**Visit note: welding cell operator**

The customer runs two-station welding cells in its own plants, three shifts a day, and pays for every repair. It wants a six-axis arc welding robot with a hollow wrist, complete with floor stand, wire feeder and torch. Volume: 1,500 a year.

**What it must do**
- Carry 12 kg at the tool flange, torch included. The load's centre lies up to 100 mm ahead of the flange and 40 mm off its axis.
- Reach 1,441 mm from the first axis to the wrist centre.
- Serve stations on opposite sides: at least 300° of turn, and a half turn at full reach and load in 2 s.
- Repeat within 0.1 mm.
- Weld at 350 A, 60 % duty, with 1.2 mm wire.
- Hold every axis when power fails.

**What it must fit**
- 200 V three-phase from the customer's cabinet, through a size 24B connector.
- Robot mounting face 600 mm above the floor, to suit the tables. Stand within 600 × 700 mm on the floor.
- Robot with feeder and torch, without stand: at most 175 kg, for the plant's hoists.
- Tools already in stock: 56 mm pilot, M4 screws on a 70 mm circle.
- Spatter, dust and splashing: IP54.

**Repairs**
- If an axis runs past its end of travel, a small part may be lost, never a main one.
- The torch hose wears out. One fitter must be able to change it within an hour without opening a gear room.

**Money and our works**

Works cost should stay under €9,000, without feeder and torch. We are a machining and assembly works. Our mills take work up to 500 mm high, and we have no machine for spiral gears.

## Design

## What each axis has to hold

Reach fixes the links: 75 mm forward offset, a 640 mm lower arm, then 195 mm up and 700 mm along the forearm. 75 + 640 + √(195² + 700²) = 1,441.7 mm.

The payload weighs 118 N and its centre lies 175 mm beyond the wrist centre. Link masses are estimates: lower arm 13 kg, elbow 24, feeder with its bracket 8, forearm 11, wrist head 2.

| Axis | Needed, N·m | Continuous, N·m | From |
|---|---|---|---|
| J1 | 245: 78 kg·m² × 3.14 rad/s² | 295 | 3.2 × 109 × 0.85, rounded down |
| J2 | 610 at full stretch | 690 | reducer's limit at low speed |
| J3 | 200 at its worst angle | 232 | 2.4 × 114 × 0.85 |
| J4 | 27, wrist bent square | 53 | 1.27 × 60 × 0.7 |
| J5 and J6 together | 26.5 | 28 | 0.48 × 80 × 0.73 |

J2's sum is 182 for the payload, 146 for forearm and head, 181 for the elbow, 40 for the feeder, 42 for the lower arm and about 18 for cables. A half turn in 2 s peaks at 180°/s; J1 gives 260°/s. Every motor has a spring-applied brake.

## One-sided links, no balancer

| Choice | Alternative | Why it loses |
|---|---|---|
| Aluminium lower arm | Ductile iron, same shape | 21 kg more: J2 needs about 680 of its 690 N·m, and the robot weighs 176 kg |
| J2 carries the weight alone | Spring balancer | 690 N·m is enough; a balancer adds cost and a service item |
| One turret wall, reducer on one side and motor on the other | Yoke round the arm | A second bearing and a second bored wall; the reducer's own bearings already carry the arm |
| J1 motor upright in the base | On the turret | Its mass and cables would turn with the arm |
| Wrist motors in the forearm, shafts beside the hose | Concentric tubes from the elbow | Two more hollow shafts with large bearings round the hose |

Twelve M10 screws on an 86 mm circle join the lower arm to J2. At 25 kN each and friction of 0.15 they hold 25 × 12 × 0.15 × 0.043 = 1.9 kN·m. The drive's peak is 1.25 kN·m.

## Room for a 30 mm hose

J4 is a hollow shaft with a 58 mm bore. A standing tube, 35 mm outside, guides the torch leads through it. The 11.5 mm left all round takes the wrist motors' cables, so there they can't rub on the torch's leads.

The forearm is a trough on one side only. It holds two equal 150 W motors, and a screwed plate closes it into a box. The hose runs in the other half, its rear part under a moulded cover. J5 and J6 share the same motor, 21:42 spur pair, shaft and coupling. Bought hypoid sets follow, 40:1 and 26:1, one nested in the other, since we can't cut spiral teeth. J6 goes on through a straight mitre pair, which we can mill.

The tool flange has a 50 mm passage. A standing acetal liner, 44.5 mm inside at its narrowest, keeps the hose off the turning steel.

## Current and signals up the outside

Seven 16 mm² leads carry the welding current to the feeder. 350 A at 60 % duty heats like 271 A, so each carries 39 A. With motor, encoder and feeder wires they rise through the centre of J1, leave the turret at the rear and climb outside the lower arm in one padded jacket. A bundle inside the arm would be better protected, but the motors' pinions fill the middle of J2 and J3, so it can't pass there. Outside, it comes off its cable bars.

## Ends of travel that cost little

J1, J2, J3 and J5 stop mechanically 0.8 to 1.6° beyond their working limits. Each stop bears the drive's peak, yields in a run-on, and is replaced.

- **J1:** a turret tooth meets a 25 mm S355 post. 885 N·m at 135 mm is 6.6 kN; at the post's tip that bends it to 290 MPa, below yield.
- **J2:** a steel striker meets a soft aluminium stopper, 18.5 mm across. 1,250 N·m of drive and 610 of weight, at 102 to 108 mm, make at most 18 kN, or 68 MPa.
- **J3:** a steel pin meets a 12 × 12 mm aluminium nose. About 800 N·m at 82 mm is 10 kN, or 68 MPa.
- **J5:** either flank of the wrist head meets one soft aluminium post, 16 mm across, in the wrist housing, where J5 doesn't carry it. 84 N·m of drive and 27 of weight, at 49 mm, make 2.3 kN; 11.5 mm above the housing that bends it to 65 MPa. Without it a run-on would end in the hose. Head and load bring about ½ × 0.5 × 7.85² = 15 J. The post gives way at about 6 kN, or 290 N·m, and so stops them within 5°, even with the motor still pushing. J5 works within ±135°, which leaves the post its room behind the head. An M6 thread in its end serves to pull it out.

Base and turret are ductile iron, so that the J1 post gives way first. The energy taken in a run-on, estimated at 740, 590, 190 and 15 J, is still to be tested.

At full reach and 260°/s the arm brings ½ × 78 × 4.54² = 804 J. J1's post takes 740 J by bending through 37 of the 49° over which the tooth holds it, so it would need about 40°. All 49° take 740 × 49/37 = 980 J. That leaves 176 J for a motor still pushing, or 0.2 rad of J1's turn at 885 N·m; the test must show that the amplifier cuts out sooner.

J2's stopper is too small for the worst case. The masses above make at least 63 kg·m² about J2, so full reach and 240°/s bring ½ × 63 × 4.19² = 553 J. The falling weight adds 610 × 7/105 = 41 J in the first 7 mm of crushing, which already passes 590 J without any push from the motor. A longer or thicker stopper is needed before release.

J3 brings about ½ × 14 × 4.54² = 144 J, its motor's rotor about 13 J (1 kg·cm² assumed, at 114 times the speed), and the weight up to 22 J over the 9 mm by which the nose is crushed. That leaves 11 J of 190. A motor pushing at 600 N·m spends this in 0.018 rad, or 4 ms at full speed, and all the way it would add 66 J. The amplifier can't be relied on to cut out so soon, so J3 needs a longer or thicker nose before release.

J4 has no stop yet. Before release it needs a replaceable one that yields before cables and hose do, and a trailing one because it turns 380°. Its place between elbow and forearm and its size are still to be worked out. J6 needs none: the hose's power pin turns freely in the torch body, with rings for the switch's signal, so a run-on twists nothing.

## Making 1,500 a year

Sand casting suits this volume: patterns are cheap beside steel dies, and cores give the hollow arm and base. It asks for draft, stock on machined faces, and risers or chills at heavy places.

| Pieces | Material | Process |
|---|---|---|
| Base, turret | ductile iron | sand cast, milled |
| Lower arm, elbow, forearm, wrist housing and head | A356 | sand cast, milled |
| Motor pinions, J1 gear, spur wheels | 16MnCr5 | turned, hobbed, case-hardened |
| Mitre pair | 16MnCr5 | turned, milled, case-hardened, lapped |
| J4 shaft, J5 hub, tool flange | C45 | turned |
| Wrist gearbox and motor plate, J1 cup | 6061 | milled |
| Bearing caps and rings, torch mount | 6061 | turned |
| Large covers | PC-ABS | injection moulded |
| Plates, cable bars, feeder bracket | steel; forearm plate aluminium | laser cut, bracket bent |
| Torch insulator | phenolic laminate | turned |
| Pedestal | S235 | sawn, laser cut, welded |

The welded pedestal is 578 mm high at its cap, and 642 mm at its cable duct, and doesn't fit our mills. Its 22 mm top is therefore machined alone, bedded in epoxy on the column's cap and held by eight M12.

Bought: motors, the three cycloidal reducers, hypoid sets, bearings, couplings, seals, connectors, feeder, torch body and torch consumables.

## Building and repairing it

1. Weld the pedestal and fit its top. Fit the J1 motor unit into the base from below, then the J1 reducer and cable tube. Bolt the base down, then add stop post and turret.
2. Fit the J2 drive and the lower arm.
3. Build the elbow with its J3 and J4 drives on the bench and bolt it on.
4. Join wrist and forearm, bolt them to J4, slide in the wrist gearbox with its motors and clamp the couplings.
5. Add feeder, torch and harness, then close the covers.

One round and one diamond pin, or a pilot and a diamond pin, locate most of the main joints, so a replaced link returns close to its place. The J1 motor unit comes down into the column and out through the base's front window. The torch cable's rear plug, 28 mm at its ring, passes the 31 mm guide bushes.

## Check against the brief

| Target | Verdict |
|---|---|
| 12 kg, offset as given | J1 to J4: met for holding and welding. J5 and J6 together use 26.5 of 28 N·m before the hose's stiffness is added; to be tested |
| 1,441 mm reach | met |
| 300° of turn | met, 340° |
| Half turn in 2 s | met by calculation, 245 of 295 N·m |
| 0.1 mm repeatability | to be tested |
| 350 A at 60 %, 1.2 mm wire | current to be tested for temperature; liner and tip suit the wire |
| Hold without power | brakes on all six motors; their hold is to be tested |
| 200 V, 24B connector | met |
| 600 mm height; 600 × 700 mm | met; 520 × 625 mm |
| 175 kg | met, 155 kg estimated |
| Tool pattern | met: 56 mm pilot, eight M4 on 70 mm |
| IP54 | O-rings, lip seals, gaskets and grommets fitted; to be tested |
| Run-on costs a small part | J1 and J5: stops sized for it, to be tested. J2: missed at full reach and speed, over 590 J; it needs a larger stopper. J3: missed there if its motor keeps pushing, over 190 J; it needs a larger nose. J4: missed; it has no stop, and a run-on strains cables and hose. J6: met, the hose's pin lets it turn on |
| Hose change within an hour | no gear room opened; time to be tested |
| Three shifts a day | not shown; the life of reducers, gears, bearings, hose and harness is still to be worked out |
| €9,000 | not costed; sand castings, shared wrist drives and no balancer serve it |

Weak spots I accept:
- At the ends of J5's travel the hose bends tighter than four diameters, so it stays a wear part.
- J2 may run at full speed for only about a second at a time.
- J6's motor must turn whenever J5 does, and J6's moment also loads J5's drive.
- The outside harness takes spatter on its jacket.
- Some sheet and tube edges are still dressed by hand.

design.py (build123d, millimetres) builds the pieces and their assembly, and ends with product, the parts list, where each made piece names the folder of its shop programs. Its other words: bodies: what moves as one, the first standing still; joins: how the copies of a body hold; joints: a tree, each at 0 in the pose drawn; couples: gears, screws, belts and cables; cables: drawn only; order: each copy with the way it comes from, and how far; show: about six seconds of the product at work; stands: false if it is held, hung or bolted down; mounted: what a wall, door or bench holds; slack: loose by nature, but captive; carries: the load of its use; yearly: how many are made in a year; spec: the ratings, loads, sizes and flows of such a product; drives: what moves each axis; tools: tool points with their payload; unit: two parts of one bought reducer or screw; harnesses: wires and cables with their ends, holds and runs, cut to length. Part 1 of 6:

FILE: design.py
"""Six-axis hollow-wrist arc welding robot, 12 kg at 1441 mm, on its pedestal, with wire feeder and torch."""
import math
from bisect import bisect
from collections import namedtuple
from functools import cache
from itertools import accumulate

from build123d import *


# ---------------------------------------------------------------- axes
# Each link has its origin on its own axis; with all axes at zero, x points forward, y left and z up.
PEDESTAL_HEIGHT = 600
J2_FORWARD, J2_UP, ARM_LENGTH, J4_UP, FOREARM_LENGTH, FLANGE_X = 75, 450, 640, 195, 700, 75
POSE = dict(J1=176, J2=36, J3=1, J4=25, J5=64, J6=45)
LIMITS = dict(J1=(-80, 260), J2=(-90, 145), J3=(-150, 70), J4=(-190, 190), J5=(-135, 135), J6=(-270, 270))

X, Y, Z = Vector(1, 0, 0), Vector(0, 1, 0), Vector(0, 0, 1)
BASE = Pos(0, 0, PEDESTAL_HEIGHT)
TURRET = BASE * Rot(0, 0, POSE["J1"])
ARM = TURRET * Pos(J2_FORWARD, 0, J2_UP) * Rot(0, POSE["J2"], 0)
ELBOW = ARM * Pos(0, 0, ARM_LENGTH) * Rot(0, POSE["J3"], 0)
FOREARM = ELBOW * Pos(0, 0, J4_UP) * Rot(POSE["J4"], 0, 0)
WRIST = FOREARM * Pos(FOREARM_LENGTH, 0, 0)
HEAD = WRIST * Rot(0, POSE["J5"], 0)
TOOL = HEAD * Rot(POSE["J6"], 0, 0)
DRAFT, PAD_DRAFT, SHUT_OFF = 1.5, 0.6, 5


# ---------------------------------------------------------------- the words in which sizes are given
def facing(at, way):
    """The plane through a point whose normal is way."""
    way = Vector(way)
    return Plane(at, Y if abs(way.Y) < 1e-6 and abs(way.X) > 1e-6 else X if abs(way.X) < 1e-6 else Z, way)


def station(at, way):
    """The place of a round piece that is drawn along z."""
    return facing(at, way).location


def side(y):
    """The plane in which a side view is drawn: x forward, z up; its normal points to the right."""
    return Plane.XZ.offset(-y)


def oblong(u0, u1, v0, v1, radius=0):
    return [(u0, v0, radius), (u1, v0, radius), (u1, v1, radius), (u0, v1, radius)]


def centred(width, height, radius=0, at=(0, 0)):
    return oblong(at[0] - width / 2, at[0] + width / 2, at[1] - height / 2, at[1] + height / 2, radius)


def octagon(u, v, cut_u, cut_v, radius=0):
    half = [(u, cut_v - v), (u, v - cut_v), (u - cut_u, v), (cut_u - u, v)]
    return [(s * a, s * b, radius) for s in (1, -1) for a, b in half]


def mirrored(half):
    return half + [(u, -v, radius) for u, v, radius in half[::-1]]


def inset(corners, by):
    """The counter-clockwise polygon, moved inward all round."""
    points, moved = [Vector(c[0], c[1]) for c in corners], []
    for k, p in enumerate(points):
        a, b = (p - points[k - 1]).normalized(), (points[(k + 1) % len(points)] - p).normalized()
        q = p + (Z.cross(a) + Z.cross(b)) * (by / (1 + a.dot(b)))
        moved.append((q.X, q.Y, max(corners[k][2] - math.copysign(1, a.cross(b).Z) * by, 0.5) if corners[k][2] else 0))
    return moved


def circle_of(plane, pitch_circle, count, first=0):
    """Points on a pitch circle: count of them evenly spaced, or at a list of angles."""
    angles = [first + 360 * k / count for k in range(count)] if isinstance(count, int) else count
    return [plane.from_local_coords((X * (pitch_circle / 2)).rotate(Axis.Z, a)) for a in angles]


def point(frame, *at):
    return (frame * Pos(*at)).position


def direction(frame, way):
    return point(frame, way) - frame.position


# kind: drill, tap, tap through, ream, ream through, spot (flat bottom), sink (90 degrees), dimple (a drill's point), pocket (milled) or seat (fine bored)
Holes = namedtuple("Holes", "kind at out d depth")
Skim = namedtuple("Skim", "name corners plane height islands fillet", defaults=[(), 0])  # a milled face or pocket: all above the plane goes; fillet: at the foot of its walls
Cup = namedtuple("Cup", "root tip height edge wall")
Teeth = namedtuple("Teeth", "module count start end")
Ring = namedtuple("Ring", "bore d width")
Thread = namedtuple("Thread", "d start end pitch")  # cut on the lathe, from start on
Mark = namedtuple("Mark", "start end out")
Motor = namedtuple("Motor", "square length flange pilot circle screw shaft shaft_length key key_end end_screw socket")
Pinion = namedtuple("Pinion", "motor hub start collar teeth head")
Reducer = namedtuple("Reducer", "d flange pilot circle screws screw output face out_circle out_screws out_screw")

PITCH = {3: 0.5, 4: 0.7, 5: 0.8, 6: 1, 8: 1.25, 10: 1.5, 12: 1.75, 14: 2, 16: 2, 20: 2.5}
CLEAR = {3: 3.4, 4: 4.5, 5: 5.5, 6: 6.6, 8: 9, 10: 11, 12: 13, 16: 18}
CAP_HEAD = {3: 5.5, 4: 7, 5: 8.5, 6: 10, 8: 13, 10: 16, 12: 18, 16: 24}
HEX_KEY = {3: 2.5, 4: 3, 5: 4, 6: 5, 8: 6, 10: 8, 12: 10, 16: 14}
LEAD_IN = 0.5
# Open edges of cut faces are chamfered on the mill, or tumbled. The ends of duct and feeder bracket, the forearm plate and the rims of pockets are dressed by hand.
EDGE_BREAK = 0.3  # the pieces are drawn without it
PILOT_PLAY, WIDE_PLAY = 0.04, 0.1  # taken off a spigot for a bored seat, and for one so large that it is milled
TIGHT = 0.01  # the interference of a bearing's ring; large outer rings get two to five times as much
SLIDING = 0.02  # the play of an outer ring that floats
DIAMOND_LAND = 0.2  # of a diamond pin's diameter; with a pilot's play it takes up 0.1 either way along its line to the round fit
DIAMOND_PRESS = 0.008  # its shank is ground this much over size, ISO 286 m6
BACKLASH = 0.025  # of the module, off each wheel
SHIM = 0.5  # as drawn; each is peeled or chosen at assembly, to set a mesh or a preload
PILOT_HEIGHT = 3  # on every motor
NIP = 0.2  # a clamped bearing ring stands this much proud of its seat
GASKET, GASKET_SET = 1, 0.8  # free, and squeezed
MARK_WIDTH, MARK_DEPTH, MARK_LENGTH = 1.5, 1, 8


def shifted(holes, by):
    return [Vector(p) + holes.out * by for p in holes.at]


def passing(tapped, grip, recess=0, sunk=False):
    """The clearance holes over tapped ones, with a counterbore or countersink for the head."""
    holes = [Holes("drill", shifted(tapped, grip + recess), tapped.out, CLEAR[tapped.d], grip + recess)]
    if recess:
        holes.append(Holes("spot", holes[0].at, tapped.out, CAP_HEAD[tapped.d] + (0.5 if tapped.d < 5 else 1.5), recess))
    if sunk:
        holes.append(Holes("sink", holes[0].at, tapped.out, 2.24 * tapped.d, 1.12 * tapped.d))
    return holes


def from_both_sides(tapped, grip, recess, seat=0):
    """The same, with the clearance holes drilled from the joint face. seat: a wider counterbore, for a washer."""
    spot = passing(tapped, grip, recess)[1]
    return [Holes("drill", tapped.at, -tapped.out, CLEAR[tapped.d], grip + 0.5), spot._replace(d=seat or spot.d)]


def sealed_seat(at, out, d, depth, cord, gap=0):
    """A seat with a step at its mouth, in which the mating face, gap away, squeezes an O-ring by a fifth."""
    step = 0.8 * cord - gap
    return [Holes("pocket", [at], out, round(d + 2.8 * cord, 1), step), Holes("seat", [Vector(at) - out * step], out, d, depth - step)]


def seen_from(place, holes):
    """The same holes in the coordinates of a piece that stands at place."""
    back = place.inverse()
    return [h._replace(at=[point(back, p) for p in h.at], out=direction(back, h.out)) for h in holes]


def opposite(holes, depth):
    """The dowel holes of the mating piece."""
    return holes._replace(kind="ream", out=-holes.out, depth=depth)


def reamed_through(holes, thick):
    """The same, reamed through from its far side."""
    return holes._replace(kind="ream through", at=shifted(holes, thick), depth=thick)


def zero_mark(centre, out, way, radius):
    """A radial notch that ends at radius. Each joint has one on either side, and they line up at its zero, or at 90 degrees on J1."""
    return Mark(Vector(centre) + way * (radius - MARK_LENGTH), Vector(centre) + way * radius, out)


def hexagon(across):
    return [(across / math.sqrt(3) * math.cos(k * math.pi / 3), across / math.sqrt(3) * math.sin(k * math.pi / 3), 0) for k in range(6)]


# ---------------------------------------------------------------- bought drives
J1_MOTOR = Motor(80, 150, 10, 70, 90, 6, 16, 26, 5, 19, 5, 24)
J2_MOTOR = Motor(130, 160, 14, 110, 145, 8, 22, 30, 6, 23, 6, 24)
J3_MOTOR = Motor(80, 138, 10, 70, 90, 6, 16, 26, 5, 19, 5, 18)
J4_MOTOR = Motor(60, 110, 8, 50, 70, 4, 11, 22, 4, 19, 0, 18)
WRIST_MOTOR = Motor(40, 115, 5, 30, 46, 4, 8, 15, 2, 12, 3, 18)
J2_REDUCER = Reducer(160, 30, 132, 146, 16, 8, 112, 42, 86, 12, 10)
J3_REDUCER = Reducer(133, 14, 108, 121, 12, 6, 92, 25, 68, 9, 8)
REDUCER_SPIGOT, OUTPUT_PILOT, OUTPUT_PILOT_HEIGHT = 12, 40, 4
RATIO = dict(J1=27, J2=121, J3=114, J4=60, J5=40, J6=26)  # of the cycloidal and hypoid stages
J1_PINION = Pinion(J1_MOTOR, 30 + TIGHT, 4, 32, Teeth(1.5, 19, 48, 63), 56)
J2_PINION = Pinion(J2_MOTOR, 34, 4, 0, Teeth(1.25, 18, 51, 63), 56)
J3_PINION = Pinion(J3_MOTOR, 27, 4, 0, Teeth(1, 18, 43, 52), 46)
WRIST_PINION = Pinion(WRIST_MOTOR, 14, 4, 0, Teeth(0.8, 21, 12, 24), 21)

# ---------------------------------------------------------------- pedestal; z = 0 is the robot's mounting face for the top and its screws, and the floor for the rest
PEDESTAL_TOP, PEDESTAL_PLATE, COLUMN, COLUMN_WALL = 400, 20, 280, 10
TOP_PLATE, TOP_STOCK, TOP_NOTCH = 22, 25, [(-210, -125, 0), (-182, -80, 50), (-182, -25, 50), (-210, 20, 0)]
# The weldment is too tall for the mill: the top is machined alone, bedded in epoxy on the column's cap, and screwed tight once that has set
COLUMN_CAP = oblong(-150, 150, -150, 150, 30)
COLUMN_TOP = PEDESTAL_HEIGHT - TOP_PLATE - PEDESTAL_PLATE
COLUMN_CAP_TAPS, TOP_GRIP = Holes("tap through", [(x, y, -TOP_PLATE) for x in (-112, 112) for y in (-105, -35, 35, 105)], Z, 12, PEDESTAL_PLATE), 9.5
FLOOR_PLATE = oblong(-260, 260, -365, 260, 20)
ANCHOR_HOLES = Holes("drill", [(x, y, PEDESTAL_PLATE) for x in (-220, 220) for y in (-325, -50, 220)], Z, 22, PEDESTAL_PLATE)
PEDESTAL_VENT = 60
FLOOR_TOOLING = Holes("drill", circle_of(Plane.XY.offset(PEDESTAL_PLATE), COLUMN, 4, 45), Z, CLEAR[6], PEDESTAL_PLATE)  # for the mill's table; inside the column
# Four sunk screws hold the top on the mill's table
TOP_TOOLING = [Holes(kind, [(x, y, 0) for x in (-100, 100) for y in (-70, 70)], Z, d, depth) for kind, d, depth in (("dimple", 14, 5), ("drill", CLEAR[6], TOP_PLATE))]
MOTOR_HATCH = oblong(-75, 75, -45, 120, 15)  # the J1 motor unit is lowered into it and tilted out through the front window
DUCT_AT, DUCT_SIZE, DUCT_WALL, DUCT_TOP = (0, -315), (120, 80), 2, 42
STRAPS_AT, STRAP_WIDTH, STRAP_THICK = (12, -265), 9, 1.5

# ---------------------------------------------------------------- base and J1
STOCK = 3  # on cast faces that are machined
BASE_PARTING = Plane.XY.offset(-STOCK)
FOOT, FOOT_HEIGHT, FOOT_BOLTS = 343, 20, 300
BASE_BODY, BASE_ROOM, BASE_NECK = octagon(146, 161, 36, 50, 12), octagon(138, 146, 33, 40, 8), octagon(118, 118, 69, 69, 114)
BASE_SHOULDER, BASE_TOP, DECK_UNDER, DECK_PAD, GEAR_FLOOR = 192, 242, 198, 187, 210
HAUNCH, BASE_CEILING = 160, octagon(120, 136, 46, 52, 8)  # from this height the room narrows with the shoulder
PLATE_Y, PLATE_THICK, PLATE_OUTLINE, BASE_WINDOW = 155, 5, oblong(-107, 107, 25, 190, 5), oblong(-88, 88, 40, 176, 12)
BATTERY_FACE, BATTERY_WINDOW = facing((-140, -55, 113), -X), oblong(-33, 33, -32, 32, 6)
J1_CASE, J1_PILOT, J1_OUTPUT, J1_SLEEVE, J1_CASE_TOP, J1_FACE, J1_SLEEVE_FOOT = 230, 186, 170, 90, 289, 294, 227
J1_TEETH = Teeth(1.5, 77, 213, 227)
J1_OFFSET = J1_TEETH.module * (J1_TEETH.count + J1_PINION.teeth.count) / 2
J1_MOTOR_FACE, CUP_SPIGOT, CUP_TOP, CUP_OUTLINE = 165, 54, 200, oblong(-62, 62, J1_OFFSET - 40, J1_OFFSET + 40, 8)
CUP_GROOVE = Ring(62, 68, 1.6)
TUBE, TUBE_FLANGE, TUBE_FOOT = Ring(56, 60, 4), 116, 200
J1_BEARING, J1_SEAL = Ring(30, 42, 7), Ring(60, 72, 7)
# The pinion is located by the motor's shaft alone; its bearing slides in the cup, on a wave spring
J1_SPRING, J1_BEARING_AT = Ring(37, 41.6, 2), J1_PINION.collar - J1_BEARING.width
# The J1 stop is a plain post that the turret's tooth meets 0.8 degrees beyond either limit. It bears the drive's peak, 6.6 kN, at 290 MPa.
# In a run-on it bends at 17 to 25 kN, takes 740 J in 37 of the 49 degrees over which the tooth holds it, and is then driven out and renewed
STOP_RADIUS, STOP_BOSS, STOP_PAD, STOP_PAD_UNDER = 135, oblong(-45, 45, 100, 154.5, 18), oblong(-30, 30, 118, 160, 8), 180
STOP_POST, STOP_SEAT, STOP_HEIGHT = 25, 50, 68
CABLE_POST, BASE_POST_LENGTH = (-47, 0), 150

FOOT_TAPS = Holes("tap through", [(x * FOOT_BOLTS / 2, y * FOOT_BOLTS / 2, 0) for x in (-1, 1) for y in (-1, 1)], Z, 16, TOP_PLATE)
FOOT_DOWELS = Holes("ream through", [(x, y, 0) for x in (-159, 159) for y in (-50, 50)], -Z, 10, FOOT_HEIGHT)
TOP_PASSING, TOP_COUNTERBORES = passing(COLUMN_CAP_TAPS, TOP_GRIP, TOP_PLATE - TOP_GRIP)
PEDESTAL_DOWELS = FOOT_DOWELS._replace(at=FOOT_DOWELS.at[::3], kind="ream", out=Z, depth=15)
PEDESTAL_HOLES, PEDESTAL_SEATS = [FOOT_TAPS, TOP_PASSING], [PEDESTAL_DOWELS, TOP_COUNTERBORES]
# Four DIN 580 M8 eye bolts, 36 across and good for 100 kg each at 45 degrees, and a four-leg sling lift the arm, folded to J2 -45 and J3 65
LIFTING_TAPS = Holes("tap through", [(x, y, 0) for x in (-161.5, 161.5) for y in (-122, 122)], -Z, 8, FOOT_HEIGHT)
LIFTING_SEATS = Holes("spot", shifted(LIFTING_TAPS, -FOOT_HEIGHT), Z, 22, 2)
J1_CASE_TAPS = Holes("tap", circle_of(Plane.XY.offset(BASE_TOP), 208, 12, 15), Z, 8, 18)
J1_STOP_HOLE = Holes("ream", [(0, STOP_RADIUS, BASE_TOP)], Z, STOP_POST, STOP_SEAT)
J1_STOP_DRIFT = Holes("drill", J1_STOP_HOLE.at, Z, 10, BASE_TOP - HAUNCH - 5)
CUP_TAPS = Holes("tap", [(x, J1_OFFSET + y, DECK_PAD) for x in (-51, 51) for y in (-32, 32)], -Z, 6, 15)
CABLE_POST_TAP = Holes("tap", [(*CABLE_POST, DECK_PAD)], -Z, 6, 14)
REAR_TAPS, FRONT_TAPS = (Holes("tap", [(x, s * PLATE_Y, z) for x in (-97, 97) for z in (34, 108, 182)], Y * s, 5, 14) for s in (-1, 1))
BATTERY_TAPS = Holes("tap through", [BATTERY_FACE.from_local_coords((u, v)) for u in (-42, 42) for v in (-22, 22)], -X, 4, 8)
BASE_HOLES = [
    *from_both_sides(FOOT_TAPS, 16, FOOT_HEIGHT - 16), FOOT_DOWELS, LIFTING_TAPS, LIFTING_SEATS, J1_CASE_TAPS, J1_STOP_HOLE, J1_STOP_DRIFT,
    CUP_TAPS, CABLE_POST_TAP, REAR_TAPS, FRONT_TAPS, BATTERY_TAPS,
    Holes("seat", [(0, 0, BASE_TOP)], Z, J1_PILOT, BASE_TOP - GEAR_FLOOR),
    Holes("seat", [(0, 0, GEAR_FLOOR)], Z, J1_SEAL.d, J1_SEAL.width),
    Holes("pocket", [(0, 0, GEAR_FLOOR)], Z, TUBE.d + 3, GEAR_FLOOR - DECK_UNDER + 1),
    Holes("pocket", [(0, J1_OFFSET, GEAR_FLOOR)], Z, 38, GEAR_FLOOR - CUP_TOP),
    Holes("seat", [(0, J1_OFFSET, DECK_PAD)], -Z, CUP_SPIGOT, CUP_TOP - DECK_PAD + 1)]
BASE_SKIMS = [
    Skim("mounting face", oblong(-260, 260, -260, 260), facing((0, 0, 0), -Z), STOCK),
    Skim("motor pad", oblong(-96, 96, -56, 116.5, 12), facing((0, 0, DECK_PAD), Z).rotated((0, 180, 0)), STOCK),
    Skim("reducer face", oblong(-240, 240, -240, 240), Plane.XY.offset(BASE_TOP), STOCK),
    *(Skim(name, corners, Plane((0, s * y, 0), X * -s, Y * s), 20) for s in (-1, 1) for name, corners, y in (
        ("plate face", oblong(-220, 220, 23, 290), PLATE_Y), ("window", BASE_WINDOW, PLATE_Y - 18))),
    Skim("battery pad", oblong(-53, 53, -42, 42, 11), BATTERY_FACE, 8),
    Skim("battery window", BATTERY_WINDOW, BATTERY_FACE.offset(-8), 8)]
J1_MOTOR_TAPS = Holes("tap", circle_of(facing((0, J1_OFFSET, J1_MOTOR_FACE), Z), J1_MOTOR.circle, 4, 45), -Z, J1_MOTOR.screw, 13)
CUP_HOLES = [
    J1_MOTOR_TAPS, *passing(CUP_TAPS, DECK_PAD - J1_MOTOR_FACE),
    Holes("seat", [(0, J1_OFFSET, J1_MOTOR_FACE)], -Z, J1_MOTOR.pilot, PILOT_HEIGHT + 1),
    Holes("pocket", [(0, J1_OFFSET, J1_MOTOR_FACE)], -Z, J1_SPRING.bore - 1, 26),
    Holes("seat", [(0, J1_OFFSET, CUP_TOP)], Z, J1_BEARING.d + SLIDING, CUP_TOP - J1_MOTOR_FACE - J1_BEARING_AT + J1_SPRING.width)]
J1_GEAR_TAPS = Holes("tap", circle_of(Plane.XY.offset(J1_SLEEVE_FOOT), 77, 6), -Z, 5, 12)
TUBE_TAPS = Holes("tap", circle_of(Plane.XY.offset(J1_FACE), 102, 4, 45), Z, 4, 10)
J1_OUTPUT_TAPS = Holes("tap", circle_of(Plane.XY.offset(J1_FACE), 152, [-10, 15, 45, 75, 105, 135, 165, 190, 270, 284]), Z, 10, 20)
J1_DOWEL = Holes("ream", circle_of(Plane.XY.offset(J1_FACE), 152, [90]), Z, 8, 10)

# The connector plate, seen from outside. The main connector is size 24B.
MAIN_SOCKET, MAIN_CUTOUT, MAIN_SCREWS = (-18, 126), (112, 35), (130, 32)
GAS_PORT, WELD_PORT, CONTROL_PORT, AIR_PORT = (68, 146, 14), (68, 84, 22), (36, 58, 20), (78, 165, 12)  # x, z, thread
PORT_PLAY = 0.4
# A nose keys the weld socket in its hole. At socket and feeder the seven leads end in one lug, bolted on a brass stud under a conical washer and a boot
WELD_KEY, WELD_FLATS, WELD_NUT, WELD_INSIDE = (5, 13.5), 30, 8, 16  # the nose's width and reach; across flats; the nut's height; the thread's length
WELD_STUD, LUG_WASHER, LUG_BARREL = Ring(0, 20, 10), Ring(10.5, 23, 2.5), Ring(0, 20, 44)
LUG_PALM, LUG_WIDTH, LUG_OFFSET, BOOT_WALL, BOOT_LIP = 4, 26, 24, 1.5, 0.7  # the boot's lip snaps under the lug's palm
LUG_TAP = Holes("tap", [(0, 0, 0)], Z, 10, 17)
SOCKET_TERMINAL = Plane((0, 0, -WELD_INSIDE - WELD_STUD.width), -Y, -Z).location
REAR = side(-PLATE_Y)
SOCKET_TAPS = Holes("tap through", [(MAIN_SOCKET[0] + u * MAIN_SCREWS[0] / 2, MAIN_SOCKET[1] + v * MAIN_SCREWS[1] / 2, PLATE_THICK) for u in (-1, 1) for v in (-1, 1)], Z, 4, PLATE_THICK)
EARTH_TAP = Holes("tap through", [(-60, 164, 0)], -Z, 5, PLATE_THICK)  # on a bare seat
PANEL_POST_TAP, PANEL_POST_LENGTH = Holes("tap through", [(42, 80, 0)], -Z, 6, PLATE_THICK), 120  # the weld leads are tied to it just behind their lug
OPTION_TAPS = Holes("tap through", [(x, z, PLATE_THICK) for x, z in ((-82, 164), (7, 170), (43, 170))], Z, 4, PLATE_THICK)  # for the user's cable clamps
BOARD_AT, BOARD_SIZE, BOARD_THICK, BOARD_STANDOFF = (-33, 70), (100, 52), 1.6, 10
BOARD_HOLES = [(u * 45, v * 21) for u in (-1, 1) for v in (-1, 1)]
STANDOFF_HOLES = Holes("drill", [(BOARD_AT[0] + u, BOARD_AT[1] + v, PLATE_THICK) for u, v in BOARD_HOLES], Z, 4.2, PLATE_THICK)
BATTERY_COVER = Cup(oblong(-37, 37, -38, 38, 10), oblong(-36, 36, -37, 37, 10), 12, 4, 2)
HOLDER_OUTLINE, HOLDER_FLANGE, HOLDER_DEPTH, CELL_AXIS = oblong(-50, 50, -39, 39, 11), 2, 8, 4.7
EAR, RIM = 2.5, 0.5
CELL_ROWS, CELL_D, CELL_LENGTH = (-22.5, -7.5, 7.5, 22.5), 14.5, 50.5  # IEC 60086, size AA

# ---------------------------------------------------------------- turret and J2
TURRET_DISC, TURRET_FOOT, TURRET_DECK = 216, 291, 330
J1_GROMMET = Ring(27, 62, 12)  # its greased lip lies on the harness's smooth sleeve and lets it turn
TURRET_MARK, J1_CASE_MARK = zero_mark((0, 0, TURRET_FOOT), -Z, Y, TURRET_DISC / 2), zero_mark((0, 0, J1_CASE_TOP), Z, -X, J1_CASE / 2 - 1)
CASE_Y, J2_MOTOR_Y, WALL_Y = -60, -32, (-65, -25)
WALL_OUTLINE = [(-88, TURRET_DECK, 0), (175, TURRET_DECK, 0), (171, 548, 96), (30, 548, 150), (-48, 518, 30), (-85, 470, 15)]
WALL_RIBS = [(oblong(-56, -32, -72, -50, 6), 505), (oblong(-88, -66, -75, -50, 6), 463)]  # outline, top
J2_STRIKER_AT, J2_STRIKER, J2_STOPPER, STOPPER_STUD, STOPPER_Y = (-33, 103), Ring(0, 30, 28), Ring(0, 18.5, 34), Thread(10, -14, -3, PITCH[10]), -86
J2_STOPPER_WAYS = [Z, Z.rotate(Axis.Y, 42)]
J2_STOPPER_TAPS = [
    Holes("tap", [point(Pos(J2_FORWARD, STOPPER_Y, J2_UP) * Rot(0, limit + beyond, 0), J2_STRIKER_AT[0], 0, J2_STRIKER_AT[1]) - way * (J2_STRIKER.d / 2 + J2_STOPPER.width) + X * lead], way, STOPPER_STUD.d, 17)
    for limit, beyond, way, lead in zip(LIMITS["J2"], (-1.5, 1.5), J2_STOPPER_WAYS, (2, 0))]
LUG_Y, J2_REAR_LUG, J2_FRONT_LUG = -99, [(-50, TURRET_DECK, 0), (-9, TURRET_DECK, 0), (-10, 367.5, 2), (-44, 367.5, 5)], [(70, TURRET_DECK, 0), (147.5, TURRET_DECK, 0), (114, 360, 4), (100, 360, 8)]
FRONT_LUG_RIB, FRONT_LUG_FOOT = [(20, LUG_Y, 6), (147.5, LUG_Y, 1), (147.5, WALL_Y[1], 6), (20, WALL_Y[1], 6)], 314
J1_LUG = [(-150, -15, 5), (-90, -45, 5), (-90, 45, 5), (-150, 15, 5)]
J1_LUG_FOOT, J1_TOOTH, J1_TOOTH_FOOT = BASE_TOP + STOP_HEIGHT + 2, 18, 296  # the tooth is milled from the lug's underside, in one with the disc
SHELL_PLACE = Plane((0, -44, 0), X, -Y).location
SHELL = Cup([(-34, 346.5, 10), (-13, 334, 10), (174, 334, 10), (174, 550, 96), (35, 550, 150), (-34, 528, 20)],
            [(-26, 392, 34), (58, 342, 60), (166, 342, 70), (166, 541, 88), (35, 541, 150), (-26, 520, 34)], -198, 26, 3)
SHELL_OPENINGS = [(-60, -16, 300, 600, -150, 1), (-60, 45, 300, 352, -90, 1), (-60, 200, 300, 346, -24, 1)]  # rear, cable way, wall
SHELL_SEAT = inset([(-150, 280, 0), (174, 280, 0), (174, 550, 96), (35, 550, 150), (-150, 491, 0)], 4)
SHELL_TAPS = [Holes("tap", [(170, -38, 364)], X, 4, 10), Holes("tap", [(x, -38, 546) for x in (60, 74)], Z, 4, 10)]
SHELL_PAD, SHELL_VENT = 4.5, (8, 415)
SHELL_PADS = [oblong(170.15, 174.55, 357, 371), oblong(54, 80, 546.15, 550.55)]  # flat seats under the screws
EYE_TAP = Holes("tap", [(J2_FORWARD, -54, 544)], Z, 8, 15)  # the eye lifts the turret with its drive, not the whole arm
J2_CASE = station((J2_FORWARD, CASE_Y, J2_UP), -Y)
J2_DRIVE = station((J2_FORWARD, J2_MOTOR_Y, J2_UP), -Y) * Rot(0, 0, 180)
CABLE_BAR, BAR_THICK, BAR_HOLES, BAR_TIE = oblong(-10, 100, -11, 11, 4), 6, (0, 25), 82
TURRET_BAR = Plane((-34, J2_MOTOR_Y, 410), -X, Y).location


def bar_taps(place):
    return Holes("tap", [point(place, x, 0, 0) for x in BAR_HOLES], direction(place, Z), 6, 14)


def case_taps(reducer, place):
    return Holes("tap", circle_of(Plane(place), reducer.circle, reducer.screws, 180 / reducer.screws), direction(place, Z), reducer.screw, 2.25 * reducer.screw)


def motor_taps(motor, place):
    return Holes("tap", circle_of(Plane(place), motor.circle, 4, 45), -direction(place, Z), motor.screw, 2 * motor.screw + 2)


def output_taps(reducer, place=Pos()):
    return Holes("tap", circle_of(Plane(place).offset(reducer.face), reducer.out_circle, reducer.out_screws), direction(place, Z), reducer.out_screw, 2.25 * reducer.out_screw)


def output_dowel(reducer, place=Pos()):
    return Holes("ream", circle_of(Plane(place).offset(reducer.face), 54, [180]), direction(place, Z), 6, 8)


def drive_holes(reducer, case, motor, drive):
    """Seats and threads for a reducer and, from the other side of the wall, its motor."""
    out = direction(case, Z)
    return [Holes("seat", [case.position], out, reducer.pilot, REDUCER_SPIGOT + 1), case_taps(reducer, case),
            Holes("pocket", [case.position], out, 50, (case.position - drive.position).length),
            Holes("seat", [drive.position], -out, motor.pilot, PILOT_HEIGHT + 1), motor_taps(motor, drive)]


LUG_TAPS = Holes("tap", [(x, 0, TURRET_DECK) for x in (-139, -123)], Z, 8, 12)  # for the cam of the user's zone switch
TURRET_HOLES = [
    Holes("seat", [(0, 0, TURRET_FOOT)], -Z, J1_OUTPUT, J1_FACE - TURRET_FOOT),
    Holes("pocket", [(0, 0, J1_FACE)], -Z, TUBE_FLANGE + 2, TUBE.width + 1),
    Holes("pocket", [(0, 0, J1_FACE)], -Z, J1_GROMMET.d, TURRET_DECK - J1_FACE + 1),
    Holes("drill", J1_OUTPUT_TAPS.at, -Z, CLEAR[J1_OUTPUT_TAPS.d], 25), opposite(J1_DOWEL, 11),
    Holes("spot", shifted(J1_OUTPUT_TAPS, TURRET_DECK - J1_FACE), Z, 17, TURRET_DECK - J1_FACE - 25),
    LUG_TAPS, *J2_STOPPER_TAPS, *(Holes("spot", shifted(tap, STOCK), tap.out, 20, STOCK) for tap in J2_STOPPER_TAPS),
    *drive_holes(J2_REDUCER, J2_CASE, J2_MOTOR, J2_DRIVE),
    Holes("pocket", [point(J2_CASE, 0, 0, 8)], -Y, J2_REDUCER.d + 6, 8),
    *SHELL_TAPS, EYE_TAP, Holes("spot", shifted(EYE_TAP, 6), Z, 24, 6), bar_taps(TURRET_BAR)]
TURRET_SKIMS = [
    Skim("underside", oblong(-200, 200, -200, 200), facing((0, 0, TURRET_FOOT), -Z), STOCK),
    *(Skim("tooth", oblong(-200, -112, *sorted((s * J1_TOOTH / 2, s * 70)), 8.5), Plane((0, 0, J1_LUG_FOOT), X, -Z), J1_LUG_FOOT - J1_TOOTH_FOOT) for s in (1, -1)),
    Skim("motor face", oblong(-180, 260, -640, -380), facing((0, J2_MOTOR_Y, 0), Y), 10),
    Skim("shell rebate", oblong(-80, 210, -590, -300), facing(SHELL_PLACE.position, Y), 20, [[(x, -z, r) for x, z, r in SHELL_SEAT]])]

# ---------------------------------------------------------------- lower arm; rows: height, rear, front, outer, inner
ARM_PARTING, ARM_PLANE = -128, Plane((0, 0, 0), Z, Y)
ARM_HUBS = (86, 70)
ARM_ROWS = [(*row, (5, 3), ARM_PARTING) for row in [
    (-86, -86, 86, -184, -106), (50, -88, 70, -191, -107), (130, -95, 38, -192, -110), (220, -102, 22, -192, -112), (320, -104, 15, -188, -112),
    (420, -100, 19, -180, -110), (510, -89, 33, -168, -103), (585, -76, 58, -157, -94), (710, -70, 70, -150, -90)]]
ARM_ROOM = [(*row, (3.5, 3), -136) for row in [
    (30, -34, 30, -168, -128), (75, -58, 36, -174, -126), (135, -80, 24, -180, -121), (220, -90, 10, -181, -122), (320, -92, 3, -177, -122),
    (420, -88, 7, -169, -120), (510, -76, 20, -157, -114), (570, -52, 26, -148, -112), (615, -26, 22, -144, -112)]]
ARM_J2, ARM_J3 = station((0, CASE_Y, 0), -Y), station((0, CASE_Y, ARM_LENGTH), -Y)
ARM_ENDS = [(J2_REDUCER, ARM_J2, 20, 108), (J3_REDUCER, ARM_J3, 18, 86)]  # reducer, its place, flange, screw well
ARM_BARS = [Plane((-76, -196, 285), (0, 0, -1), -Y).location, Plane((-76, -193, 345), (0, 0, 1), -Y).location]
ARM_BOSS_TAPS = Holes("tap", [(x, -106, z) for x, z in ((-82, 200), (-84, 245), (-84, 370), (-82, 415))], Y, 6, 9)
J2_STRIKER_HOLE = Holes("ream", [(J2_STRIKER_AT[0], CASE_Y - J2_REDUCER.face, J2_STRIKER_AT[1])], Y, 25, 64)
J2_STRIKER_BOSS = 44  # it runs through the arm from wall to wall
HUB_RECESS = Ring(0, 34, 11)
WASHERS = {8: Ring(8.4, 16, 1.6), 10: Ring(10.5, 20, 2)}  # ISO 7089, 300 HV
ARM_MARKS = [zero_mark(point(place, 0, 0, reducer.face), Y, X, reducer.d / 2 - 1) for reducer, place, _, _ in ARM_ENDS]
# A pin in the elbow meets a nose of the arm's soft aluminium stopper 1.5 degrees beyond either limit of J3. This bears the drive's peak and the weight, 10 kN.
# In a run-on it is crushed at 15 to 27 kN, takes 190 J in 9 mm, and is then renewed. It is tight on one of its two pins
J3_STOP_CIRCLE, J3_STRIKER, J3_STRIKER_ANGLE, J3_STRIKER_BOSS, STOP_PIN, STOP_PIN_SPREAD = 164, 25, 38, 37, 16, 65
J3_STOPPER_EYE, J3_STOPPER_NOSE = Ring(STOP_PIN - 3 * TIGHT, 26, 12), 12
J3_STOPPER_ANGLE, J3_STOPPER_REACH = J3_STRIKER_ANGLE + 180 - sum(LIMITS["J3"]) / 2, 180 - (LIMITS["J3"][1] - LIMITS["J3"][0]) / 2 - 1.5
J3_STOPPER_PLACE = ARM_J3 * Pos(0, 0, J3_REDUCER.face - J3_STOPPER_EYE.width) * Rot(0, 0, J3_STOPPER_ANGLE)
J3_STOPPER_EYES = circle_of(Plane.XY, J3_STOP_CIRCLE, [-STOP_PIN_SPREAD / 2, STOP_PIN_SPREAD / 2])
J3_STOPPER_HOLES = [Holes(kind, [p], -Z, d, J3_STOPPER_EYE.width) for p, kind, d in zip(J3_STOPPER_EYES, ("ream through", "drill"), (J3_STOPPER_EYE.bore, STOP_PIN + 0.25))]
J3_STOP_HOLES = Holes("ream", [point(J3_STOPPER_PLACE, p + Z * J3_STOPPER_EYE.width) for p in J3_STOPPER_EYES], Y, STOP_PIN, 28)
CORE_HOLE = Holes("pocket", [(-28, -100, 490)], Y, 50, 24)
ARM_PLUG_TAPS = Holes("tap", [(-86, -146, 0), (-72, -120, ARM_LENGTH)], -X, 10, 13)  # for the user's brackets
# The casting is screwed to its fixture through the recesses of both hubs
ARM_TOOLING = Holes("drill", [p for reducer, place, _, _ in ARM_ENDS for p in circle_of(Plane(place).offset(reducer.face + HUB_RECESS.width), 17, 4, 45)], Y, CLEAR[6], 13)
ARM_HOLES = [
    *(h for reducer, place, flange, _ in ARM_ENDS for h in (
        *from_both_sides(output_taps(reducer, place), flange, STOCK, WASHERS[reducer.out_screw].d + 1), opposite(output_dowel(reducer, place), 9),
        Holes("seat", [point(place, 0, 0, reducer.face)], Y, OUTPUT_PILOT, OUTPUT_PILOT_HEIGHT + 1))),
    *map(bar_taps, ARM_BARS), ARM_BOSS_TAPS, Holes("spot", shifted(ARM_BOSS_TAPS, STOCK), Y, 24, STOCK), J2_STRIKER_HOLE, J3_STOP_HOLES, CORE_HOLE, ARM_PLUG_TAPS]
ARM_SKIMS = [
    *(Skim("joint face", oblong(-170, 170, -reach, 170 if reach > 170 else 100), facing(point(place, 0, 0, reducer.face), Y), STOCK)
      for (reducer, place, _, _), reach in zip(ARM_ENDS, (190, 150))),
    *(Skim("cable bar seat", oblong(-40, 65, -40, 40), Plane(place), STOCK) for place in ARM_BARS)]

# ---------------------------------------------------------------- elbow housing, J3 and J4
ELBOW_LEFT, J3_MOTOR_Y, ELBOW_TOP, BARREL_REAR, BARREL_FRONT = 12, -28, 85, 122, 262
ELBOW_OUTLINE = [(-72, -72, 70), (77, -72, 40), (217, 25, 30), (258, 130, 20), (258, 195, 8), (124, 195, 8), (124, ELBOW_TOP + STOCK, 11), (-8, ELBOW_TOP + STOCK, 20), (-72, 55, 55)]
BARREL = [(0, 110), (183, 110), (194, 202, 40), (134, 270), (0, 270)]
BARREL_CORE = [(0, 60), (138, 63), (138, 212, 6), (92, 214, 4), (92, 320), (0, 322)]
HUB_CORE = [(0, 20), (44, 20), (44, 50, 3), (102, 50, 4), (98, 95), (0, 95)]
MOTOR_WELL = [(-45, -45, 6), (62, -45, 10), (106, -10, 10), (106, 45, 6), (-45, 45, 6)]
CABLE_ROOM = [(82, -40, 8), (194, 38, 12), (216, 96, 12), (166, 96, 12), (128, 12, 12), (82, 2, 8)]
SIDE_PLATE, PLATE = [(72, -62, 6), (205, 31, 12), (235, 110, 8), (158, 110, 6), (118, 24, 6), (72, 11, 6)], 2
J3_CASE, J3_DRIVE = station((0, CASE_Y, 0), -Y), station((0, J3_MOTOR_Y, 0), -Y)
J4_LINE = station((0, 0, J4_UP), X)  # pieces on J4 are drawn along z, at their distance from J3
J4_LEAN, J4_OFFSET, J4_PINION_X, J4_MOTOR_RUN = 42, 30, 195, 92
J4_FACE = Pos(J4_PINION_X, 0, J4_UP) * Rot(180 + J4_LEAN, 0, 0) * Pos(0, -J4_OFFSET, J4_MOTOR_RUN)
J4_DRIVE = J4_FACE * Rot(180, 0, -90)
J3_COVER_PLACE = side(ELBOW_LEFT).location
J3_COVER = Cup([(-50, -54, 12), (78, -54, 14), (110, -24, 14), (110, 50, 12), (-50, 50, 12)], [(-46, -50, 12), (66, -50, 14), (96, -16, 14), (96, 46, 12), (-46, 46, 12)], -110, 8, 2.5)
J4_COVER = Cup(octagon(66, 67, 17, 17, 14), [(u, v + 5, r) for u, v, r in octagon(37, 43, 10, 10, 10)], 120, 6, 2.5)
SCREW_WELL = 10
J4_COVER_NOTCH = [(-17, -1, 0), (17, -1, 0), (15, 18, 6), (-15, 18, 6)]
J3_COVER_TAPS = Holes("tap", [(x, ELBOW_LEFT, z) for x, z in ((-56, 14), (-56, -14), (7, 56), (38, 56), (40, -60))], Y, 4, 10)
J4_COVER_TAPS = Holes("tap", [point(J4_FACE, x, y, 0) for x in (-59, 59) for y in (-26, 26)], direction(J4_FACE, Z), 4, 10)
SIDE_TAPS = Holes("tap", [(x, CASE_Y, z) for x, z in ((78, 6), (100, -35), (200, 36), (224, 103), (163, 103))], -Y, 4, 10)
J3_STRIKER_HOLE = Holes("ream", circle_of(Plane(J3_CASE), J3_STOP_CIRCLE, [J3_STRIKER_ANGLE]), -Y, J3_STRIKER - 3 * TIGHT, 36)  # a press fit, also when warm
# Threads for the user's brackets, in the left face and in the back of the hub
ELBOW_FACE_TAPS = Holes("tap", [(118, ELBOW_LEFT + STOCK, z) for z in (-10, -30)], Y, 5, 10)
ELBOW_HUB_TAPS = [Holes("tap", [Vector(-2, -36, -2) + way * 69.5], way, 6, 10) for way in (X.rotate(Axis.Y, a) for a in (143, 159))]
STANDOFF_LENGTH = 100
ELBOW_BAR = Plane((126, CASE_Y - STANDOFF_LENGTH, 82), X.rotate(Axis.Y, -50), -Y).location
ELBOW_BAR_TAPS = bar_taps(ELBOW_BAR * Pos(0, 0, -STANDOFF_LENGTH))
ENTRY_FACE = Pos(229.5, -24, 69) * Rot(0, 111.3, 0)
SERVICE_FACE = Pos(144, -24, -21) * Rot(0, 145.3, 0)
ENTRY_PLATE, SERVICE_PLATE, GROMMET = oblong(-34, 40, -29, 29, 6), oblong(-70, 70, -29, 29, 6), Ring(17, 26, 32)
J4_CABLE_HOLE, J4_CABLES = Holes("drill", [(185, ELBOW_LEFT + STOCK, 66)], Y, 20, 19), 6.8
ENTRY_TAPS, SERVICE_TAPS = (Holes("tap", [point(face, u, v, 0) for u in along for v in (-19, 19)], direction(face, Z), 4, 10) for face, along in ((ENTRY_FACE, (-19, 31)), (SERVICE_FACE, (-61, 61))))
BRACKET_TAPS = Holes("tap", [(x, y, ELBOW_TOP) for x, y in ((18, -42), (18, -6), (84, -42), (48, -6))], Z, 8, 16)
# The main bearings stand back to back: as the barrel warms, its growth in length makes up for that of its seats.
J4_BEARING, J4_SEAL, J4_REAR_SEAL, J4_PINION_BEARING = Ring(80, 100, 10), Ring(80, 95, 8), Ring(75, 100, 10), Ring(20, 42, 16)
J4_BORE, J4_JOURNAL, J4_SHOULDER, J4_GEAR_ROOM = 58, J4_BEARING.bore + TIGHT, 92, 144
J4_SEAT = J4_BEARING.d - 5 * TIGHT  # still tight when 45 K warm
J4_REAR, J4_BEARINGS_AT, J4_GEAR_BACK, J4_RING_FRONT, FOREARM_ROOT = 110, (133, 247), 172, 278, 280
J4_COVER_D, J4_RING_D = 174, 134
J4_THREAD, J4_CIRCLIP = Thread(J4_BEARING.bore, 122, 130.5, 1.5), Ring(76.5, 88.5, 2.5)
J4_PINION_SHOULDER, J4_PINION_NUT = 5.5, Ring(J4_PINION_BEARING.bore, 32, 6)
J4_PINION_FRONT = J4_PINION_SHOULDER + J4_PINION_BEARING.width
J4_PINION_FLOOR = J4_MOTOR.shaft_length + 1.5  # the pinion is pressed on as far as its shims ask, and its bore ends clear of the motor's shaft
REAR_COVER_DOWELS = Holes("ream", circle_of(Plane(J4_LINE).offset(BARREL_REAR), 160, 2), -X, 5, 8)
REAR_COVER_TAPS = Holes("tap", circle_of(Plane(J4_LINE).offset(BARREL_REAR), 160, 8, 22.5), -X, 5, 13)
SEAL_RING_TAPS = Holes("tap", circle_of(Plane(J4_LINE).offset(BARREL_FRONT), 123, 8, 22.5), X, 4, 11)
J4_GREASE_TAP = Holes("tap through", [point(J4_LINE * Rot(0, 0, 45), 93, 0, 190)], direction(J4_LINE * Rot(0, 0, 45), X), 6, 26)
ELBOW_HOLES = [
    *drive_holes(J3_REDUCER, J3_CASE, J3_MOTOR, J3_DRIVE), J3_COVER_TAPS, SIDE_TAPS, J3_STRIKER_HOLE, ELBOW_BAR_TAPS, BRACKET_TAPS, ENTRY_TAPS, SERVICE_TAPS,
    ELBOW_FACE_TAPS, *ELBOW_HUB_TAPS,
    J4_CABLE_HOLE, Holes("pocket", [SERVICE_FACE.position], SERVICE_TAPS.out, 38, 24), Holes("pocket", [ENTRY_FACE.position], ENTRY_TAPS.out, GROMMET.width + 2, 27),
    Holes("seat", [(BARREL_REAR, 0, J4_UP)], -X, J4_GEAR_ROOM, 10), REAR_COVER_TAPS, REAR_COVER_DOWELS,
    *sealed_seat((BARREL_FRONT, 0, J4_UP), X, J4_SEAT, BARREL_FRONT - J4_BEARINGS_AT[1] + SHIM, 1.5), SEAL_RING_TAPS,
    Holes("seat", [J4_FACE.position], J4_COVER_TAPS.out, J4_MOTOR.pilot, PILOT_HEIGHT + 1),
    Holes("seat", [point(J4_DRIVE, 0, 0, PILOT_HEIGHT + 1)], J4_COVER_TAPS.out, J4_PINION_BEARING.d - 2 * TIGHT, J4_PINION_FRONT + SHIM - PILOT_HEIGHT - 1),
    Holes("pocket", [J4_FACE.position], J4_COVER_TAPS.out, J4_PINION_NUT.d + 3, 46), motor_taps(J4_MOTOR, J4_DRIVE), J4_COVER_TAPS,
    J4_GREASE_TAP, Holes("spot", shifted(J4_GREASE_TAP, 5), J4_GREASE_TAP.out, 12, 5)]

ELBOW_SKIMS = [
    Skim("reducer side", oblong(-160, 330, -160, 113), side(CASE_Y), STOCK),
    Skim("motor side", oblong(-160, 116, -98, 160), facing((0, ELBOW_LEFT, 0), Y), STOCK),
    Skim("motor well", oblong(-42, 42, -42, 42, 10.5), facing((0, J3_MOTOR_Y, 0), Y), 6),
    Skim("bracket seat", oblong(-50, 112, ELBOW_TOP, ELBOW_TOP + 24, 10.5), side(ELBOW_LEFT + 1), ELBOW_LEFT - CASE_Y + 1),
    Skim("rear face", oblong(-180, 180, -180, 96), facing((BARREL_REAR, 0, J4_UP), -X), 8),
    Skim("front face", oblong(-180, 220, -160, 180), facing((BARREL_FRONT, 0, J4_UP), X), 8),
    Skim("J4 motor face", oblong(-110, 110, -110, 80), Plane(J4_FACE), 12),
    Skim("entry face", oblong(-38, 90, -70, 70), Plane(ENTRY_FACE), 16),
    Skim("service face", oblong(-130, 130, -70, 70), Plane(SERVICE_FACE), 6)]
J4_GEAR_TAPS = Holes("tap", circle_of(Plane.XY.offset(J4_GEAR_BACK), 110, 8), -Z, 5, 8)
J4_SHAFT_TAPS = Holes("tap", circle_of(Plane.XY.offset(FOREARM_ROOT), (J4_BORE + J4_BEARING.bore) / 2, 8, 22.5), Z, 6, 14)
J4_DOWELS = Holes("ream", circle_of(Plane.XY.offset(FOREARM_ROOT), (J4_BORE + J4_BEARING.bore) / 2, 2, 90), Z, 5, 8)
SEAL_RING_MARK, FOREARM_MARK = zero_mark((0, 0, J4_RING_FRONT), Z, Y, 57), zero_mark((FOREARM_ROOT, 0, 0), -X, Z, 50)
REAR_GREASE_TAP = Holes("tap through", [(0, 63, J4_REAR)], -Z, 6, 21)

# ---------------------------------------------------------------- forearm; rows: distance from J3, half height, beam side, cover side
SEAM_Y, RIM_Y, FOREARM_PLANE, FOREARM_END = -30, -32, Plane((0, 0, 0), X, Y), 590
FOREARM_SHAPE = [(274, 54, -74, 52), (325, 54, -114, 52), (440, 54, -114, 51), (505, 54, -113, 50), (596, 50, -108, 48)]
FOREARM_ROOM = [(292, 49.5, -78, 0), (330, 49.5, -109, 0), (440, 49.5, -109.5, 0), (505, 49.5, -108.5, 0), (580, 46, -104, 0)]
FOREARM_FULLNESS, COVER_WALL = (2.6, 4.5), 2.5
ROOT_FLANGE, END_FLANGE, LUG_FLAT, LUG_X, GEARBOX_SEAT = 299, 578, 50.4, 428, -97
ROOT_FILLET = 4  # the one-sided beam bends the root flange where the rim meets it
RIM_UNDER, RIM_HALF = -40, 42  # the rim turns inward, and the plate screwed along it closes the trough into a box
CAST_OPENING = mirrored([(ROOT_FLANGE + 6, -28, 5), (ROOT_FLANGE + 32, -39, 10), (545, -39, 10), (575, -33, 5)])
COVER_SCOOP = [(446, 70, 0), (458, -2, 45), (575, -24, 0), (575, -40, 0), (620, -40, 0), (620, 70, 0)]
COVER_PAD = 4
# Each of the cover's two tips turns inward into a foot, which lies on the plate.
COVER_HEEL, COVER_FOOT_FILLET = 515, 1.5
COVER_FEET = [oblong(COVER_HEEL, 580, 28, 60, 6), oblong(COVER_HEEL, 580, -60, -28, 6)]
COVER_FOOT_ROOM = mirrored([(600, 46.4, 0), (500, 50.6, 0)])
FOREARM_COVER_TAPS = [Holes("tap through" if x == LUG_X else "tap", [(x, -22, s * LUG_FLAT)], Z * s, 4, 9) for x in (288, LUG_X) for s in (1, -1)]
ON_X = station((0, 0, 0), X)
ON_Y = station((0, 0, 0), -Y)
MOTOR_X, MOTOR_Z, SHAFT_Y, SHAFT_Z = 474, 20.5, -85, 20  # J5 above the middle, J6 below
GEARBOX_X, GEARBOX_FLOOR, GEARBOX_FRONT, GEARBOX_FOOT_END, GEARBOX_FOOT_THICK = 486, 500, 512, 538, 8
WHEEL_TEETH, WHEEL_BEARING, SHAFT_SEAL, PINION_BEARING = Teeth(0.8, 42, 487, 497), Ring(8, 16, 5), Ring(8, 14, 4), Ring(12, 32, 10)
WHEEL_SPRING = Ring(12.5, 15.8, 1)  # the rear bearing of each spur shaft slides in its seat, on a wave spring
MOTOR_Y = SHAFT_Y + math.sqrt((WHEEL_TEETH.module * (WHEEL_TEETH.count + WRIST_PINION.teeth.count) / 2) ** 2 - (MOTOR_Z - SHAFT_Z) ** 2)
GEARBOX_OUTLINE = [(RIM_Y, -41, 3), (RIM_Y, 41, 3), (-106, 41, 21), (-106, -41, 21)]
GEARBOX_FOOT = mirrored([(GEARBOX_SEAT + y, z, r) for y, z, r in (
    (GEARBOX_FOOT_THICK, SHAFT_Z - 7.5, 1), (0.5, SHAFT_Z, 8.5), (GEARBOX_FOOT_THICK, SHAFT_Z + 7.5, 1), (GEARBOX_FOOT_THICK, 38, 1), (0, 38, 3))])
COUPLING_X, COUPLING_D, COUPLING_LENGTH, COUPLING_HUB = 540, 29, 33, 11
PINION_SEAT, PINION_TAIL, PINION_NUT = 60, 10, Ring(PINION_BEARING.bore, 22, 4)
PINION_BEARINGS_AT = (FOREARM_END + PINION_SEAT - SHIM - PINION_BEARING.width, FOREARM_END + SHIM)  # the front shim sets the mesh, the rear one the nip
PINION_THREAD = Thread(PINION_NUT.bore, FOREARM_END - 6, PINION_BEARINGS_AT[1] + NIP, 1)
WRIST_DRIVES = [station((MOTOR_X, MOTOR_Y, s * MOTOR_Z), X) * Rot(0, 0, 180) for s in (1, -1)]
SHAFT_LINES = [station((0, SHAFT_Y, s * SHAFT_Z), X) for s in (1, -1)]
GEARBOX_TAPS = Holes("tap", [(x, GEARBOX_SEAT, z) for x in (519, 532) for z in (-6, 6)], Y, 5, 9.5)
GEARBOX_FOOT_DOWELS = Holes("ream", [(520, GEARBOX_SEAT, z) for z in (-33, 33)], Y, 6, 5)
GEARBOX_PADS = [oblong(514, *pad, 3) for pad in ((526, -50, -27), (538, -11, 11), (526, 27, 50))]
GEARBOX_GREASE_TAPS = Holes("tap through", [(494, RIM_Y, s * MOTOR_Z) for s in (1, -1)], Y, 6, 18)  # inlet and outlet
MOTOR_PLATE_TAPS = Holes("tap", [(GEARBOX_X, y, z) for y, z in ((-37, 9), (-37, -9), (-67.5, 37), (-67.5, -37), (-101, 0))], X, 3, 8.5)
MOTOR_PLATE_DOWELS, GEARBOX_GRIP = Holes("ream", [(GEARBOX_X, -37, z) for z in (-33, 33)], X, 3, 6), 22.5
GEARBOX_DOWELS = opposite(MOTOR_PLATE_DOWELS, 5)
WRIST_MOTOR_TAPS = [motor_taps(WRIST_MOTOR, place)._replace(depth=8.5) for place in WRIST_DRIVES]
RIM_SCREWS = [*((x, 46) for x in (319, 347, 375, 403, 452, 480, 508)), (584, 14)]
INNER_PLATE_TAPS = [Holes("tap", [(x, RIM_Y, s * z) for x, z in RIM_SCREWS for s in (-1, 1)], Y, 4, 10), Holes("tap", [(504, RIM_Y, z) for z in (-31, 31)], Y, 4, 10)]
COVER_FOOT_TAPS = Holes("tap", [(561, RIM_Y, z) for z in (-42.5, 42.5)], Y, 4, 10)
INNER_PLATE = mirrored([(FOREARM_END, 46.5, 2), (505, 50.6, 0), (LUG_X + 11, 50.9, 1), (LUG_X + 11, RIM_HALF - 0.5, 1), (LUG_X - 11, RIM_HALF - 0.5, 1), (LUG_X - 11, 50.9, 1),
                        (ROOT_FLANGE + 8, 50.9, 2), (ROOT_FLANGE + ROOT_FILLET + 0.1, 49.5, 1), (ROOT_FLANGE + ROOT_FILLET + 0.1, 29.6, 0), (ROOT_FLANGE + 0.1, 25.5, 10)])
# The plate runs up to the root flange and fits round its fillets and two screw heads. The wrist motors' cables are clipped to it, and pass it in a membrane grommet
INNER_PLATE_NOTCHES = [centred(2 * J4_SHAFT_TAPS.d + 0.4, CAP_HEAD[J4_SHAFT_TAPS.d] + 0.6, 0.5, (ROOT_FLANGE, p.Y)) for p in J4_SHAFT_TAPS.at if p.X < SEAM_Y]
FOREARM_CABLE_HOLE, GROMMET_LIP, WRIST_CABLES, WRIST_CABLE_BEND = oblong(ROOT_FLANGE + 17, ROOT_FLANGE + 47, -9, 9, 8), 1, 8.9, 28
INNER_PLATE_THICK, INNER_PLATE_PLACE = 3, station((0, RIM_Y, 0), Y)
COVER_SOLE = RIM_Y + INNER_PLATE_THICK
CLIP_AT, CLIP_WIDTH, CLIP_FOOT = (ROOT_FLANGE + 11, 0, INNER_PLATE_THICK + 5.8), 8, 2.4
CLIP_TAP = Holes("tap through", [(CLIP_AT[0], 10, INNER_PLATE_THICK)], Z, 4, INNER_PLATE_THICK)
# Threads for the user's brackets: in scallops along both flanks, closed by screws, and round the root, closed by plugs
FLANK_TAPS = [Holes("tap", [(x, y, s * z) for s in (1, -1)], -Y, 4, 10) for x, y, z in ((411, -68, 49.5), (534, -76, 47.5))]
FLANK_SCALLOPS = [Holes("spot", shifted(taps, 34), -Y, 8, 34) for taps in FLANK_TAPS]
